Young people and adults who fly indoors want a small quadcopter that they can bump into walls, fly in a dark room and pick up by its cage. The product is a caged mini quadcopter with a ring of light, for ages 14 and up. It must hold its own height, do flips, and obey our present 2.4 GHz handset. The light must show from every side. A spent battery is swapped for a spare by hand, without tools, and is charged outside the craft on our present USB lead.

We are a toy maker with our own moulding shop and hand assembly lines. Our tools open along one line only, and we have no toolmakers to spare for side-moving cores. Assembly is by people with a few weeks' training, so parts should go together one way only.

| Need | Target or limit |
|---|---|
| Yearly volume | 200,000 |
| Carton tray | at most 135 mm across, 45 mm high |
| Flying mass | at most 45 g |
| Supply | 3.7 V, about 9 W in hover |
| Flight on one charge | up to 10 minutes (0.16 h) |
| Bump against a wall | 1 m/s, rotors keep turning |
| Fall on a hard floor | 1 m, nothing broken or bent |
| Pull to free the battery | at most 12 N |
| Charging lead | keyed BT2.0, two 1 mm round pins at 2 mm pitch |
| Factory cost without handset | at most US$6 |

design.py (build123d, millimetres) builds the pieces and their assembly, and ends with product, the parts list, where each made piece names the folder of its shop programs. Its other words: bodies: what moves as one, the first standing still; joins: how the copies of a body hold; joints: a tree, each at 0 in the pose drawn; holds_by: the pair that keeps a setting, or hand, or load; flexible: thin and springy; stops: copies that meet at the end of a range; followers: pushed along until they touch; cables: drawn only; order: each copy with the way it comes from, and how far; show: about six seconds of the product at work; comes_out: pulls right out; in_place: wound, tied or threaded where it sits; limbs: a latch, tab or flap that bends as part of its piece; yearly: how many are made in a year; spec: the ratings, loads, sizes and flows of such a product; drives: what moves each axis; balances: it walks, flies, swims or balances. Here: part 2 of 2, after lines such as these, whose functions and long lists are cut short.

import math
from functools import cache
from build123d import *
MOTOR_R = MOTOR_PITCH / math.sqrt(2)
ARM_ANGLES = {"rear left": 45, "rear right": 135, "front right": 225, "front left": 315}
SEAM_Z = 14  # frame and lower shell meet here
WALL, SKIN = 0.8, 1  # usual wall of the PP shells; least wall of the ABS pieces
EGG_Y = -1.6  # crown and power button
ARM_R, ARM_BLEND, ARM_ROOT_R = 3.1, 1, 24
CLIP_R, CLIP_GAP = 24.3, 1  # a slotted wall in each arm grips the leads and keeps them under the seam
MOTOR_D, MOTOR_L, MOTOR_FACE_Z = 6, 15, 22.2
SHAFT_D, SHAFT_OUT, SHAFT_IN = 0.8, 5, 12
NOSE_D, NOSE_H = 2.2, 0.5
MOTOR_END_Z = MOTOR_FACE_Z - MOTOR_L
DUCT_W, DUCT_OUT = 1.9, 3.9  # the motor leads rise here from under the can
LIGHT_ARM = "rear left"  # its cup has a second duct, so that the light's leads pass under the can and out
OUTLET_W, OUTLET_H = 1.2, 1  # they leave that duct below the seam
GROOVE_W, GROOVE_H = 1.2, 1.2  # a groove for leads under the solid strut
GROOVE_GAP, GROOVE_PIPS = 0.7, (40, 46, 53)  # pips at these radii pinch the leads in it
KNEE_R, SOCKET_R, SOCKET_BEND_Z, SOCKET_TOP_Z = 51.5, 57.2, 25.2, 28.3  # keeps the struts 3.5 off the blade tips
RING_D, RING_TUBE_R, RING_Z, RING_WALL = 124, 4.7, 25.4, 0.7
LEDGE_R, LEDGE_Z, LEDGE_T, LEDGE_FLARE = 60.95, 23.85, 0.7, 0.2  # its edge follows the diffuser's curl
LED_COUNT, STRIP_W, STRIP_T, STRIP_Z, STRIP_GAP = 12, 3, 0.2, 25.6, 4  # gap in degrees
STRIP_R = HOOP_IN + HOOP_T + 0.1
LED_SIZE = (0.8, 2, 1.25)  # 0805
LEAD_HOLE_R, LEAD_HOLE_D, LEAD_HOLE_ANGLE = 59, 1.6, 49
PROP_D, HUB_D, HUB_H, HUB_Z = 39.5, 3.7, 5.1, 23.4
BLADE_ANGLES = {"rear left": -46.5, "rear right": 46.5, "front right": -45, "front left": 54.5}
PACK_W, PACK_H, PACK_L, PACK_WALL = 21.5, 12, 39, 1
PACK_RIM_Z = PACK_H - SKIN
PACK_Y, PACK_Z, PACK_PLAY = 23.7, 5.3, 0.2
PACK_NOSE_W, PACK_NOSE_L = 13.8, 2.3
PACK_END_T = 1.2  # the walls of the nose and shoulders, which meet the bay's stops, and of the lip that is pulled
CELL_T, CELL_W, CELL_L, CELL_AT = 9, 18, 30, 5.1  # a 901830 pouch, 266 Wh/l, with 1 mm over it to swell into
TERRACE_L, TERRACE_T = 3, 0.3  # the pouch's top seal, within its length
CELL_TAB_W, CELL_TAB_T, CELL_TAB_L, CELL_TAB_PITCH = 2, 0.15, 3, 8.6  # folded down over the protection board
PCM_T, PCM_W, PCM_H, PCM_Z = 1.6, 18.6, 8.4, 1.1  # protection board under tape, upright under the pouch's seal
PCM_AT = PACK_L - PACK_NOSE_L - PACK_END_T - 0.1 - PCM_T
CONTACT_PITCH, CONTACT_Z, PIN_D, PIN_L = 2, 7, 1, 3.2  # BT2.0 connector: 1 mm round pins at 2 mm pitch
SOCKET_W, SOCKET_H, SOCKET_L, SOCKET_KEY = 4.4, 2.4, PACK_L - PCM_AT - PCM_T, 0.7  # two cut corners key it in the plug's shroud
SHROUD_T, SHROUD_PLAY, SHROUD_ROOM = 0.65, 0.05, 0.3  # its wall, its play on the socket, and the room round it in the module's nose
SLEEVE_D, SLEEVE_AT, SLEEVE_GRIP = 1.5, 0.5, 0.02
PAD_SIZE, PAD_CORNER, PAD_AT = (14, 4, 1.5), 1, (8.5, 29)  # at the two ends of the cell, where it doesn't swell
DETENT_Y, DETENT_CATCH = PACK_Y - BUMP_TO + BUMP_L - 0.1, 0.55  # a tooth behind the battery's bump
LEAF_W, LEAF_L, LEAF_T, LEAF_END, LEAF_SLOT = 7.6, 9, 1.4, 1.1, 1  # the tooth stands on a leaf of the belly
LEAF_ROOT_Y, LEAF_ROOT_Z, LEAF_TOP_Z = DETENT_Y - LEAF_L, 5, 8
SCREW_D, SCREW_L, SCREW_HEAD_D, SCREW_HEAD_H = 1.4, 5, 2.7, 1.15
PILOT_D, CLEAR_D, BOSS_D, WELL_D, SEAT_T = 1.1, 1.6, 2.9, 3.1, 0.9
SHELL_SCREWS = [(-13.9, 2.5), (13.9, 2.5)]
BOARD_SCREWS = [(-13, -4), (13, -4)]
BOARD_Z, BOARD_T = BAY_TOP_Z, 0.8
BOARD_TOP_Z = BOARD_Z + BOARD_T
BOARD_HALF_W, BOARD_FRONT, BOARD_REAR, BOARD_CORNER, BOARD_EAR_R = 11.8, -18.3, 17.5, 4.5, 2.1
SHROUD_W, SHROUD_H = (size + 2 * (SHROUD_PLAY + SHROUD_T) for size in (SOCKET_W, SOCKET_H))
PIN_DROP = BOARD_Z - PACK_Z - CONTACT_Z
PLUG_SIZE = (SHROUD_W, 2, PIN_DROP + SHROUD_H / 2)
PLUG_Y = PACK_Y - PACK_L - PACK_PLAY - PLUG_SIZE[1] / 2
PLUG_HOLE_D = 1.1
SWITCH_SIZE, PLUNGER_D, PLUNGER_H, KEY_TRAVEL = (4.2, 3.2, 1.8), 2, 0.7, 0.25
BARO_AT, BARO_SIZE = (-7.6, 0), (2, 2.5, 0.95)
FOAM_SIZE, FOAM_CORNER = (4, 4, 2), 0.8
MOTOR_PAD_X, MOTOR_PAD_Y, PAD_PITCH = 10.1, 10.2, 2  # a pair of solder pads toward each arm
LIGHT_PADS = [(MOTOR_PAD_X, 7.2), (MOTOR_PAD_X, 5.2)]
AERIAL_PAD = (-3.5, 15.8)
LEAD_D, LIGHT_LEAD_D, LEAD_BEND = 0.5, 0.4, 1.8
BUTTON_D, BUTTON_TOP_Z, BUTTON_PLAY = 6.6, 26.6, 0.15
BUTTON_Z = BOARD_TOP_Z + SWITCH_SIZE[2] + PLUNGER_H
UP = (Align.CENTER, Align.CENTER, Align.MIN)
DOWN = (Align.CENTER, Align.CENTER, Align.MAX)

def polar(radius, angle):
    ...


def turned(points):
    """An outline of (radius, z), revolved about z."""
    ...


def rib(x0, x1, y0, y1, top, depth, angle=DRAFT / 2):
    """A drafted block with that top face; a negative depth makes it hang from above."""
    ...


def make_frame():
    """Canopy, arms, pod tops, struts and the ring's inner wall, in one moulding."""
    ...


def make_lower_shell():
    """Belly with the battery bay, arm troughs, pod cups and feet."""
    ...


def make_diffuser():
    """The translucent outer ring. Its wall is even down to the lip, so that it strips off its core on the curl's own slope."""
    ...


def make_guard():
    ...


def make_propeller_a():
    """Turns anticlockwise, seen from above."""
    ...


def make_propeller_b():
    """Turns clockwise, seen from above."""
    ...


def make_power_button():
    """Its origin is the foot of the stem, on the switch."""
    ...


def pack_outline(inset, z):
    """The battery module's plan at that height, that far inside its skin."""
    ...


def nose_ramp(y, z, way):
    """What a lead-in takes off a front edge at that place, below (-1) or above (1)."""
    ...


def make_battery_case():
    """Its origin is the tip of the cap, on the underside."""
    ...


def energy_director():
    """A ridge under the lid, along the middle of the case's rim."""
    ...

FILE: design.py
def make_battery_lid():
    """A plate whose tongue and lugs locate it for ultrasonic welding"""
    inside, shoulder, lug = PACK_W / 2 - PACK_WALL - 0.1, -PACK_L + PACK_NOSE_L + PACK_END_T + 0.1, 0.9
    half, low = SHROUD_W / 2 + SHROUD_ROOM, CONTACT_Z + SHROUD_H / 2 + SHROUD_ROOM
    with BuildPart() as lid:
        extrude(pack_outline(0, PACK_RIM_Z), amount=SKIN)
        chamfer(lid.edges().group_by(Axis.Z)[-1], 0.3)
        add(nose_ramp(-PACK_L, PACK_H, 1), mode=Mode.SUBTRACT)
        add(rib(-half - 0.1, half + 0.1, -PACK_L + 0.05, -PACK_L + PACK_END_T + 0.05, low, low - PACK_RIM_Z))
        for side in (-1, 1):
            add(rib(side * (inside - 2.4), side * (inside - 0.2), shoulder, shoulder + lug, PACK_RIM_Z - lug, -lug))
        add(rib(-2, 2, -PACK_WALL - SKIN - 0.25, -PACK_WALL - 0.25, PACK_RIM_Z - lug, -lug))
        add(energy_director())
    return lid.part


def make_cell():
    with BuildPart() as cell:
        Box(CELL_W, CELL_L - TERRACE_L, CELL_T, align=(Align.CENTER, Align.MAX, Align.MIN))
        fillet(cell.edges().filter_by(Axis.Y).group_by(Axis.Z)[0], 1.5)
        fillet(cell.faces().sort_by(Axis.Y)[-1].edges(), 0.5)
        with Locations((0, TERRACE_L - CELL_L, CELL_T)):
            Box(CELL_W, TERRACE_L, TERRACE_T, align=(Align.CENTER, Align.MAX, Align.MAX))
    return cell.part


def make_cell_tab():
    """Its origin is where it leaves the pouch's seal."""
    reach = PCM_AT + PCM_T + CELL_TAB_T / 2 - CELL_AT - CELL_L
    with BuildPart() as tab:
        with BuildLine(Plane.YZ) as path:
            FilletPolyline((0, 0), (-reach, 0), (-reach, -CELL_TAB_L), radius=2 * CELL_TAB_T)
        with BuildSketch(Plane.XZ):
            Rectangle(CELL_TAB_W, CELL_TAB_T)
        sweep(path=path.line)
    return tab.part


def make_protection_board():
    with BuildPart() as board:
        Box(PCM_W, PCM_T, PCM_H, align=(Align.CENTER, Align.MAX, Align.MIN))
        fillet(board.edges().filter_by(Axis.Y), 0.6)
    return board.part


def keyed_outline(grow, plane):
    """The BT2.0 connector's section, with its two upper corners cut, that far outside the socket."""
    with BuildSketch(plane) as outline:
        Rectangle(SOCKET_W + 2 * grow, SOCKET_H + 2 * grow)
        chamfer(outline.vertices().group_by(Axis.Y)[-1], SOCKET_KEY + 0.6 * grow)
    return outline.sketch


def make_battery_socket():
    """Its origin is the middle of its mouth."""
    with BuildPart() as socket:
        extrude(keyed_outline(0, Plane.XZ), amount=-SOCKET_L)
        chamfer(socket.faces().sort_by(Axis.Y)[0].edges(), 0.2)
        with Locations(Plane.XZ):
            with GridLocations(CONTACT_PITCH, 0, 2, 1):
                CounterSinkHole(PIN_D / 2 + 0.05, PIN_D / 2 + 0.3, SOCKET_L, 90)
                with Locations((0, 0, -SLEEVE_AT)):
                    Cylinder(SLEEVE_D / 2, SOCKET_L, align=DOWN, mode=Mode.SUBTRACT)
    return socket.part


def make_socket_sleeve():
    """A slit sleeve that springs onto its pin."""
    with BuildPart() as sleeve:
        with Locations(Plane.XZ):
            Cylinder(SLEEVE_D / 2, SOCKET_L - SLEEVE_AT, align=DOWN)
            Cylinder((PIN_D - SLEEVE_GRIP) / 2, PIN_L - SLEEVE_AT, align=DOWN, mode=Mode.SUBTRACT)
            Box(SLEEVE_D, 0.2, PIN_L - 1, align=DOWN, mode=Mode.SUBTRACT)
    return sleeve.part


@cache
def make_plug_pin():
    """Its origin is on the board's underside."""
    with BuildPart() as pin:
        with BuildLine(Plane.YZ) as path:
            FilletPolyline((0, BOARD_T + 0.6), (0, -PIN_DROP), (PLUG_SIZE[1] / 2 + PIN_L, -PIN_DROP), radius=0.8)
        with BuildSketch(Plane.XY.offset(BOARD_T + 0.6)):
            Circle(PIN_D / 2)
        sweep(path=path.line)
        chamfer(pin.faces().sort_by(Axis.Y)[-1].edges(), 0.25)
    return pin.part


def make_battery_plug():
    """The housing of the angled plug, which hangs under the board. Its shroud takes the socket one way up only, before the pins touch."""
    pin, face = make_plug_pin(), Plane((0, PLUG_SIZE[1] / 2, -PIN_DROP), x_dir=(1, 0, 0), z_dir=(0, -1, 0))
    with BuildPart() as plug:
        Box(*PLUG_SIZE, align=DOWN)
        extrude(keyed_outline(SHROUD_PLAY + SHROUD_T, face), amount=-PIN_L)
        extrude(keyed_outline(SHROUD_PLAY, face), amount=-PIN_L, mode=Mode.SUBTRACT)
        chamfer(plug.faces().sort_by(Axis.Y)[-1].edges(), 0.25)
        with GridLocations(CONTACT_PITCH, 0, 2, 1):
            add(pin, mode=Mode.SUBTRACT)
    return plug.part


def make_cell_pad():
    with BuildPart() as pad:
        with BuildSketch():
            RectangleRounded(*PAD_SIZE[:2], PAD_CORNER)
        extrude(amount=PAD_SIZE[2])
    return pad.part


def make_sensor_foam():
    with BuildPart() as foam:
        with BuildSketch():
            RectangleRounded(*FOAM_SIZE[:2], FOAM_CORNER)
        extrude(amount=FOAM_SIZE[2])
    return foam.part


def make_flight_board():
    with BuildPart() as board:
        with BuildSketch() as plan:
            with Locations((0, (BOARD_FRONT + BOARD_REAR) / 2)):
                Rectangle(2 * BOARD_HALF_W, BOARD_REAR - BOARD_FRONT)
            chamfer(plan.vertices(), BOARD_CORNER)
            with Locations((0, BOARD_SCREWS[0][1])):
                SlotCenterToCenter(2 * BOARD_SCREWS[1][0], 2 * BOARD_EAR_R)
            fillet(plan.vertices().filter_by(lambda v: abs(abs(v.X) - BOARD_HALF_W) < 0.01 and abs(v.Y - BOARD_SCREWS[0][1]) < 2 * BOARD_EAR_R), 0.9)
        extrude(amount=BOARD_T)
        with Locations(*BOARD_SCREWS):
            Hole(CLEAR_D / 2)
        with Locations((0, PLUG_Y)):
            with GridLocations(CONTACT_PITCH, 0, 2, 1):
                Hole(PLUG_HOLE_D / 2)
    return board.part


def make_switch_body():
    with BuildPart() as body:
        Box(*SWITCH_SIZE, align=UP)
        with Locations((0, 0, SWITCH_SIZE[2])):
            Hole(PLUNGER_D / 2 + 0.04, 0.8 + KEY_TRAVEL)
    return body.part


def make_switch_plunger():
    with BuildPart() as plunger:
        Cylinder(PLUNGER_D / 2, PLUNGER_H + 0.8, align=DOWN)
        chamfer(plunger.edges().group_by(Axis.Z)[-1], 0.15)
    return plunger.part


def make_barometer():
    with BuildPart() as sensor:
        Box(*BARO_SIZE, align=UP)
        with Locations((0, 0.7, BARO_SIZE[2])):
            Hole(0.15, 0.3)
    return sensor.part


def make_led_strip():
    """As it lies round the hoop; its ends flank +x."""
    with BuildPart() as strip:
        with BuildSketch(Plane.XZ.rotated((0, 0, STRIP_GAP / 2))):
            with Locations((STRIP_R, 0)):
                Rectangle(STRIP_T, STRIP_W, align=(Align.MIN, Align.MIN))
        revolve(axis=Axis.Z, revolution_arc=360 - STRIP_GAP)
        with Locations((0, 0, STRIP_W / 2)):
            with PolarLocations(STRIP_R + STRIP_T / 2, LED_COUNT, 180 / LED_COUNT):
                Box(*LED_SIZE, align=(Align.MIN, Align.CENTER, Align.CENTER))
    return strip.part


def make_motor_can():
    with BuildPart() as can:
        Cylinder(MOTOR_D / 2, MOTOR_L, align=DOWN)
        fillet(can.edges().group_by(Axis.Z)[-1], 0.4)
        Cylinder(NOSE_D / 2, NOSE_H, align=UP)
        with Locations((0, 0, -MOTOR_L)):
            Cylinder(MOTOR_D / 2 - 0.5, 0.4, align=UP, mode=Mode.SUBTRACT)  # the brush cap lies inside the rolled rim
        with Locations((0, 0, NOSE_H)):
            Hole(SHAFT_D / 2 + 0.03, SHAFT_IN + NOSE_H + 0.1)
    return can.part


def make_motor_shaft():
    with BuildPart() as shaft:
        with Locations((0, 0, SHAFT_OUT)):
            Cylinder(SHAFT_D / 2, SHAFT_OUT + SHAFT_IN, align=DOWN)
        chamfer(shaft.edges().group_by(Axis.Z)[-1], 0.1)
    return shaft.part


def make_screw():
    with BuildPart() as screw:
        Cylinder(SCREW_HEAD_D / 2, SCREW_HEAD_H, align=UP)
        fillet(screw.edges().group_by(Axis.Z)[-1], 0.5)
        add(turned([(0, 0), (SCREW_D / 2, 0), (SCREW_D / 2, 1.1 - SCREW_L), (0.15, -SCREW_L), (0, -SCREW_L)]))
        with Locations((0, 0, SCREW_HEAD_H)):
            with PolarLocations(0, 2, angular_range=180):
                Box(1.5, 0.35, 0.6, align=DOWN, mode=Mode.SUBTRACT)
    return screw.part


def at_motor(name, z, turn=0):
    return Location((*polar(MOTOR_R, ARM_ANGLES[name]), z), (0, 0, turn))


def motor_pads(name):
    """The plus and the switched pad of that motor."""
    x, y = (math.copysign(1, v) for v in polar(1, ARM_ANGLES[name]))
    return [(x * MOTOR_PAD_X, y * (MOTOR_PAD_Y + way * PAD_PITCH / 2)) for way in (1, -1)]


def on_arm(name, out, across, z):
    """A point or direction given along, across and up that arm; across counts toward the craft's side."""
    c, s = polar(1, ARM_ANGLES[name])
    across *= math.copysign(1, c * s)
    return [out * c + across * s, out * s - across * c, z]


def from_pad(pad, gap_x):
    """A lead lies on its pad, bends over the board's edge and goes down beside the battery bay."""
    x, y = pad
    side, z = math.copysign(1, x), BOARD_TOP_Z + LEAD_D / 2
    return [
        ([x, y, z - 0.1], [side, 0, 0.1]),
        ([side * (gap_x - LEAD_BEND), y, z + 0.1], [side, 0, 0]),
        ([side * gap_x, y, z + 0.1 - LEAD_BEND], [0, 0, -1]),
    ]


def lead(d, colour, points):
    return {"d": d, "finish": f"{colour} plastic", "through": [["craft", at, way] for at, way in points]}


def motor_lead(name, pole):
    across, duct_r = (pole - 0.5) * LEAD_D, MOTOR_R - (MOTOR_D / 2 + DUCT_OUT) / 2
    way = [
        ((ARM_ROOT_R - 2, across, SEAM_Z - 0.8), (1, 0, 0)),
        ((duct_r - LEAD_BEND, across, SEAM_Z - 0.8), (1, 0, 0)),
        ((duct_r, across, SEAM_Z - 0.8 - LEAD_BEND), (0, 0, -1)),
        ((duct_r, across, MOTOR_END_Z - 0.2), (0, 0, -1)),
        ((duct_r + LEAD_BEND, across, MOTOR_END_Z - 0.2 - LEAD_BEND), (1, 0, 0)),
        ((duct_r + 2 * LEAD_BEND, across, MOTOR_END_Z - 0.2), (0, 0, 1)),
        ((duct_r + 2 * LEAD_BEND, across, MOTOR_END_Z + 0.4), (0, 0, 1)),
    ]
    colours = ("white", "black") if "A" in ROTORS[name] else ("red", "blue")
    return lead(LEAD_D, colours[pole], from_pad(motor_pads(name)[pole], BOARD_HALF_W + 1.4) + [(on_arm(name, *at), on_arm(name, *to)) for at, to in way])


def light_lead(pole):
    """Along the arm's trough, under the motor by the cup's two ducts, and up the strut's groove into the ring."""
    side, duct_r = 2 * pole - 1, (MOTOR_D / 2 + DUCT_OUT) / 2
    close, apart, bend = side * LIGHT_LEAD_D / 2, side * (LEAD_D + LIGHT_LEAD_D / 2), LEAD_BEND - 0.4
    in_arm, under_can, outlet, groove = SEAM_Z - 1.3, MOTOR_END_Z - 0.2 - bend, SEAM_Z - OUTLET_H / 2, SEAM_Z + GROOVE_H / 2
    climb = (SOCKET_R - KNEE_R, 0, SOCKET_BEND_Z - SEAM_Z)
    hole_out, hole_across = polar(LEAD_HOLE_R, ARM_ANGLES[LIGHT_ARM] - LEAD_HOLE_ANGLE)
    way = [
        ((ARM_ROOT_R - 5.5, 1.2 + close, in_arm + 0.3), (1, -0.6, -0.2)),
        ((CLIP_R - 1, close, in_arm), (1, 0, 0)),
        ((CLIP_R + WALL, close, in_arm), (1, 0, 0)),
        ((MOTOR_R - duct_r - bend, apart * 0.8, in_arm), (1, side * 0.3, 0)),
        ((MOTOR_R - duct_r, apart, in_arm - bend), (0, 0, -1)),
        ((MOTOR_R - duct_r, apart, under_can + bend), (0, 0, -1)),
        ((MOTOR_R - duct_r + bend, apart, under_can), (1, 0, 0)),
        ((MOTOR_R + duct_r - bend, apart, under_can), (1, 0, 0)),
        ((MOTOR_R + duct_r, apart, under_can + bend), (0, 0, 1)),
        ((MOTOR_R + duct_r, close, outlet - bend), (0, 0, 1)),
        ((MOTOR_R + duct_r + bend, close, outlet), (1, 0, 0)),
        ((GROOVE_PIPS[0] - 0.5, close, groove), (1, 0, 0)),
        ((KNEE_R - 2.5, close, groove), (1, 0, 0)),
        ((KNEE_R + 0.6, close, SEAM_Z + 2.5), climb),
        ((KNEE_R + 2.4, close, SEAM_Z + 6), climb),
        ((SOCKET_R - 0.3, close - 1.4, LEDGE_Z - 1.9), (1, -1, 0.2)),
        ((hole_out, hole_across + side * 0.3, LEDGE_Z + 0.7), (0, 0, 1)),
        ((STRIP_R + STRIP_T - 0.1, hole_across + side * 0.6, STRIP_Z + STRIP_W / 2), (-1, 0, 0.5)),
    ]
    points = from_pad(LIGHT_PADS[pole], BOARD_HALF_W + 2.2)
    return lead(LIGHT_LEAD_D, ("red", "black")[pole], points + [(on_arm(LIGHT_ARM, *at), on_arm(LIGHT_ARM, *to)) for at, to in way])


def aerial():
    """A quarter wave of 31 mm under the canopy."""
    x, y = AERIAL_PAD
    return lead(LEAD_D, "grey", [
        ([x, y, BOARD_TOP_Z + 0.1], [0, -0.3, 1]),
        ([x - 3, y - 5, BOARD_TOP_Z + 3.5], [-0.5, -1, 0.1]),
        ([x - 5.5, EGG_Y, BOARD_TOP_Z + 4], [0, -1, 0]),
        ([x - 3, -12.5, BOARD_TOP_Z + 3], [0.4, -1, -0.1]),
    ])


ROTORS = {"rear left": "Propeller A-1", "rear right": "Propeller B-1", "front right": "Propeller A-2", "front left": "Propeller B-2"}

if __name__ == "__main__":
    can, shaft, screw, prop_a, prop_b = make_motor_can(), make_motor_shaft(), make_screw(), make_propeller_a(), make_propeller_b()
    pack, sleeve, pad, tab = Location((0, PACK_Y, PACK_Z)), make_socket_sleeve(), make_cell_pad(), make_cell_tab()
    poles = (-CONTACT_PITCH / 2, CONTACT_PITCH / 2)
    assembly = Compound(children=[
        Location() * make_lower_shell(),  # Lower shell-1
        Location() * make_frame(),  # Frame-1
        Location() * make_diffuser(),  # Diffuser-1
        Location() * make_guard(),  # Guard-1
        Location((0, 0, STRIP_Z), (0, 0, ARM_ANGLES[LIGHT_ARM])) * make_led_strip(),  # LED strip-1
        *[at_motor(name, MOTOR_FACE_Z) * can for name in ROTORS],  # Motor can
        *[at_motor(name, MOTOR_FACE_Z) * shaft for name in ROTORS],  # Motor shaft
        *[at_motor(name, HUB_Z, BLADE_ANGLES[name]) * prop_a for name in ("rear left", "front right")],  # Propeller A
        *[at_motor(name, HUB_Z, BLADE_ANGLES[name]) * prop_b for name in ("rear right", "front left")],  # Propeller B
        Location((0, 0, BOARD_Z)) * make_flight_board(),  # Flight board-1
        Location((0, PLUG_Y, BOARD_Z)) * make_battery_plug(),  # Battery plug-1
        *[Location((x, PLUG_Y, BOARD_Z)) * make_plug_pin() for x in poles],  # Plug pin
        Location((0, EGG_Y, BOARD_TOP_Z)) * make_switch_body(),  # Power switch-1
        Location((0, EGG_Y, BUTTON_Z)) * make_switch_plunger(),  # Switch plunger-1
        Location((0, EGG_Y, BUTTON_Z)) * make_power_button(),  # Power button-1
        Location((*BARO_AT, BOARD_TOP_Z)) * make_barometer(),  # Barometer-1
        Location((*BARO_AT, BOARD_TOP_Z + BARO_SIZE[2])) * make_sensor_foam(),  # Sensor foam-1
        *[Location((x, y, BOARD_TOP_Z)) * screw for x, y in BOARD_SCREWS],  # Screw
        *[Location((x, y, SEAM_Z - SEAT_T), (180, 0, 0)) * screw for x, y in SHELL_SCREWS],  # Screw
        pack * make_battery_case(),  # Battery case-1
        pack * make_battery_lid(),  # Battery lid-1
        pack * Location((0, -CELL_AT, PACK_WALL)) * make_cell(),  # Cell-1
        pack * Location((0, -PCM_AT, PCM_Z)) * make_protection_board(),  # Protection board-1
        pack * Location((0, -PACK_L, CONTACT_Z)) * make_battery_socket(),  # Battery socket-1
        *[pack * Location((x, SLEEVE_AT - PACK_L, CONTACT_Z)) * sleeve for x in poles],  # Socket sleeve
        *[pack * Location((0, -at, PACK_WALL + CELL_T)) * pad for at in PAD_AT],  # Cell pad
        *[pack * Location((side * CELL_TAB_PITCH / 2, -CELL_AT - CELL_L, PACK_WALL + CELL_T - TERRACE_T / 2)) * tab for side in (-1, 1)],  # Cell tab
    ])

MOTOR = "coreless motor 6 x 15, shaft 0.8, 3.7 V, 55000 rpm unloaded, 0.95 ohm, with two leads"
PLUG = "keyed angled power plug BT2.0, two 1 mm round pins at 2 mm pitch, 9 A, 15 A peak"
SOCKET = "keyed power socket BT2.0 for two 1 mm round pins at 2 mm pitch, 9 A, 15 A peak"
CELL = "lithium polymer flight cell 901830, 3.7 V 350 mAh 25C, 50C peak, with two tabs"
SWITCH = "tactile switch PTS810, 4.2 x 3.2 x 2.5, surface mount, 1.6 N"
MOTORS = {name: (f"Motor can-{k}", f"Motor shaft-{k}") for k, name in enumerate(ROTORS, 1)}
PLUG_PARTS, SOCKET_PARTS = ["Battery plug-1", "Plug pin-1", "Plug pin-2"], ["Battery socket-1", "Socket sleeve-1", "Socket sleeve-2"]
CELL_PARTS, CELL_PADS = ["Cell-1", "Cell tab-1", "Cell tab-2"], ["Cell pad-1", "Cell pad-2"]
ABOVE, BELOW = [0, 0, 1], [0, 0, -1]


def spin(degrees):
    return {name: degrees for name in ROTORS}


product = {
    "name": "S122 caged mini quadcopter toy with LED ring",
    "yearly": 200000,
    "pieces": {
        "Lower shell": {"folder": "lower_shell", "material": "PP", "finish": "white plastic"},
        "Frame": {"folder": "frame", "material": "PP", "finish": "white plastic"},
        "Diffuser": {"folder": "diffuser", "material": "PP", "finish": "white plastic"},
        "Guard": {"folder": "guard", "material": "PP", "finish": "#262626 plastic"},
        "Propeller A": {"folder": "propeller_a", "material": "PP", "finish": "black plastic"},
        "Propeller B": {"folder": "propeller_b", "material": "PP", "finish": "black plastic"},
        "Power button": {"folder": "power_button", "material": "ABS", "finish": "white plastic"},
        "Battery case": {"folder": "battery_case", "material": "ABS", "finish": "white plastic"},
        "Battery lid": {"folder": "battery_lid", "material": "ABS", "finish": "white plastic"},
        "Flight board": {"folder": "flight_board", "material": "FR4", "finish": "green"},
        "Cell pad": {"folder": "cell_pad", "material": "foam", "finish": "black foam"},
        "Sensor foam": {"folder": "sensor_foam", "material": "foam", "finish": "black foam"},
        "Motor can": {"bought": MOTOR, "material": "steel, nickel plated", "finish": "dark grey steel", "grams": 1.75},
        "Motor shaft": {"bought": MOTOR, "material": "stainless steel", "finish": "steel", "grams": 0.09},
        "LED strip": {"bought": "flexible LED strip 3 mm, 12 colour-changing LEDs 0805, 3.7 V 0.4 W, self-adhesive",
                      "material": "polyimide and copper", "finish": "white plastic", "grams": 0.7, "flexible": True},
        "Cell": {"bought": CELL, "material": "foil pouch, lithium polymer", "finish": "silver foil", "grams": 9.2},
        "Cell tab": {"bought": CELL, "material": "nickel", "finish": "nickel", "grams": 0.01},
        "Protection board": {"bought": "1S protection board 9 A, trips at 15 A, with thermistor", "material": "circuit board under polyimide tape", "finish": "yellow tape", "grams": 0.4},
        "Battery socket": {"bought": SOCKET, "material": "nylon", "finish": "black plastic", "grams": 0.03},
        "Socket sleeve": {"bought": SOCKET, "material": "phosphor bronze, gold plated", "finish": "brass", "grams": 0.03},
        "Battery plug": {"bought": PLUG, "material": "nylon", "finish": "black plastic", "grams": 0.11},
        "Plug pin": {"bought": PLUG, "material": "brass, gold plated", "finish": "brass", "grams": 0.07},
        "Power switch": {"bought": SWITCH, "material": "nylon and stainless steel", "finish": "steel", "grams": 0.05},
        "Switch plunger": {"bought": SWITCH, "material": "nylon", "finish": "black plastic", "grams": 0.01},
        "Barometer": {"bought": "air pressure sensor BMP280, LGA 2 x 2.5", "material": "silicon under a steel lid", "finish": "steel", "grams": 0.01},
        "Screw": {"bought": "TAPPING 1.4x5"},
    },
    "bodies": {
        "craft": ["Lower shell-1", "Frame-1"],
        **{f"{name} rotor": [MOTORS[name][1], propeller] for name, propeller in ROTORS.items()},
        "button": ["Power button-1", "Switch plunger-1"],
        "battery": ["Battery case-1", "Battery lid-1", *CELL_PARTS, "Protection board-1", *SOCKET_PARTS, *CELL_PADS],
    },
    "joins": [
        ["Frame-1", "Lower shell-1", "snap"],
        ["Diffuser-1", "Frame-1", "snap"],
        ["Guard-1", "Frame-1", "snap"],
        *[[can, "Lower shell-1", "press"] for can, _ in MOTORS.values()],
        *[[propeller, MOTORS[name][1], "press"] for name, propeller in ROTORS.items()],
        *[[part, "Flight board-1", "solder"] for part in (*PLUG_PARTS[1:], "Power switch-1", "Barometer-1")],
        *[[part, "Protection board-1", "solder"] for part in (*SOCKET_PARTS[1:], *CELL_PARTS[1:])],
        ["Sensor foam-1", "Barometer-1", "glue"],  # open-cell foam, on a stripe of adhesive that leaves the sensor's port free
        ["Power button-1", "Switch plunger-1", "rests"],
        ["Battery lid-1", "Battery case-1", "weld"],  # ultrasonic; the lid's energy director melts into the case's rim
        *[[pad, "Cell-1", "glue"] for pad in CELL_PADS],
    ],
    "joints": [
        # Each axis points the way its rotor turns: A anticlockwise, B clockwise
        *[{"name": name, "type": "hinge", "on": "craft", "moves": f"{name} rotor", "at": on_arm(name, MOTOR_R, 0, MOTOR_FACE_Z), "axis": ABOVE if "A" in propeller else BELOW}
          for name, propeller in ROTORS.items()],
        # The switch's dome returns the button; the button can also lift BUTTON_FREE off the plunger, up to its collar
        {"name": "power", "type": "slide", "on": "craft", "moves": "button", "at": [0, EGG_Y, BUTTON_TOP_Z], "axis": BELOW, "range": [0, KEY_TRAVEL],
         "holds_by": ["Switch plunger-1", "Power switch-1"]},
        # The detent in the belly and the sleeves' grip on the pins keep the battery home
        {"name": "battery", "type": "slide", "on": "craft", "moves": "battery", "at": [0, PACK_Y, PACK_Z + PACK_H / 2], "axis": [0, 1, 0], "range": [0, PACK_L + 2],
         "comes_out": True, "holds_by": ["Battery case-1", "Lower shell-1"]},
    ],
    "limbs": [{
        "name": "detent", "of": "Lower shell-1", "at": [0, LEAF_ROOT_Y, LEAF_ROOT_Z], "axis": [-1, 0, 0], "range": [0, 4.5],
        "box": [[-(LEAF_W + LEAF_SLOT) / 2, LEAF_ROOT_Y, 0], [(LEAF_W + LEAF_SLOT) / 2, DETENT_Y + LEAF_END + LEAF_SLOT / 2, LEAF_TOP_Z]],
    }],
    "followers": [{"joint": "detent", "between": ["detent", "Battery case-1"], "toward": -1}],
    "stops": [
        {"joint": "power", "at": KEY_TRAVEL, "between": ["Switch plunger-1", "Power switch-1"]},
        {"joint": "battery", "at": 0, "between": ["Battery case-1", "Lower shell-1"]},
    ],
    # Direct drive; the figures are worked out, not measured, with 0.09 ohm in cell, protection, plug and shunt. At full throttle a motor gives
    # 36,000 rpm and 16.5 g on a full cell, and 33,000 rpm and 14 g at half charge: less a tenth for the body in the draught, 1.56 and 1.33 times the weight.
    "drives": [{"joint": name, "by": list(MOTORS[name]), "rated": 0.00045, "peak": 0.0008, "speed": 36000 * 6, "brake": False} for name in ROTORS],
    "balances": True,

    # Rails: VBAT, 3.7 V from the cell through its protection board, socket, plug J1 and shunt R10: 2.5 A in hover, 4.5 A at full throttle,
    #        7 A in a step to it, and 12 A for the moment that all four motors are blocked, which is under the protection's trip;
    #        +3V0 from the regulator U5, 25 mA, for controller U1, radio U2, inertial sensor U3, barometer U4 and current amplifier U6.
    # Motors: rear left Q1 and J2, rear right Q2 and J3, front right Q3 and J4, front left Q4 and J5; each by its own two leads, soldered, through its arm.
    # LED strip: Q5 and J6, 0.1 A, two leads along the rear left arm and strut. Aerial: pad AE1.
    # The controller holds the current to 9 A. A blocked motor draws 1.5 A and more over what its duty accounts for, and stops all four within 0.3 s.
    # The power key SW1 wakes the controller or puts it to sleep. Asleep, on the transmitter's stop key and on loss of signal, all gates are low.
    # There are no brakes or encoders.
    "cables": [*[motor_lead(name, pole) for name in ROTORS for pole in (0, 1)], *map(light_lead, (0, 1)), aerial()],
    "order": [
        {"group": "wired cell", "steps": [
            {"put": ["Protection board-1"]},
            {"put": SOCKET_PARTS, "from": [0, -1, 0], "travel": 5},
            {"put": CELL_PARTS, "from": ABOVE, "travel": 12},  # the tabs are soldered here, in the open
        ]},
        {"group": "battery", "steps": [
            {"put": ["Battery case-1"]},
            {"put": ["@wired cell"], "from": ABOVE, "travel": 12},
            {"put": CELL_PADS, "from": ABOVE, "travel": 5},
            {"put": ["Battery lid-1"], "from": ABOVE, "travel": 6},
        ]},
        {"group": "board", "steps": [
            {"put": ["Flight board-1"]},
            {"put": ["Power switch-1", "Switch plunger-1"], "from": ABOVE, "travel": 5},
            {"put": ["Barometer-1"], "from": ABOVE, "travel": 5},
            {"put": PLUG_PARTS, "from": BELOW, "travel": 5},
            {"put": ["Sensor foam-1"], "from": ABOVE, "travel": 5},
        ]},
        {"group": "top", "steps": [
            {"put": ["Frame-1"]},
            {"put": ["LED strip-1"], "in_place": "wound"},  # its tape only tacks it to the PP; the diffuser shuts it in
            {"put": ["Power button-1"], "from": BELOW, "travel": 18},
        ]},
        {"put": ["Lower shell-1"]},  # the light's leads are laid through its cup first, with both ends free
        *[{"put": list(motor), "from": ABOVE, "travel": 15} for motor in MOTORS.values()],
        {"put": ["@board"], "from": ABOVE, "travel": 20},
        {"put": ["Screw-1", "Screw-2"], "from": ABOVE, "travel": 15},
        {"put": ["@top"], "from": ABOVE, "travel": 20},  # all leads are soldered to the board first, and none ties the top; closed upside down, so that the button stays in
        {"put": ["Screw-3", "Screw-4"], "from": BELOW, "travel": 20},
        {"put": ["Diffuser-1"], "from": ABOVE, "travel": 12},  # after the light's leads are pressed into the strut and soldered to the strip
        {"put": list(ROTORS.values()), "from": ABOVE, "travel": 10},
        {"put": ["Guard-1"], "from": ABOVE, "travel": 10},
        {"put": ["@battery"], "from": [0, 1, 0], "travel": PACK_L + 5},
    ],
    "show": [
        {"move": {"battery": 22}, "seconds": 0.6},
        {"move": {"battery": 0}, "seconds": 0.6},
        {"move": {"power": KEY_TRAVEL}, "seconds": 0.3},
        {"move": {"power": 0}, "light": True, "seconds": 0.3},
        {"move": spin(360), "seconds": 1.2, "steady": True},
        {"move": spin(3240), "seconds": 3, "steady": True},
    ],
    "spec": {
        "size": [RING_D, RING_D, 40],
        "grams": 38,
        "volts": 3.7,
        "watts": 9,  # in hover
        "run_hours": 0.16,
        "use": "toy",
    },
}
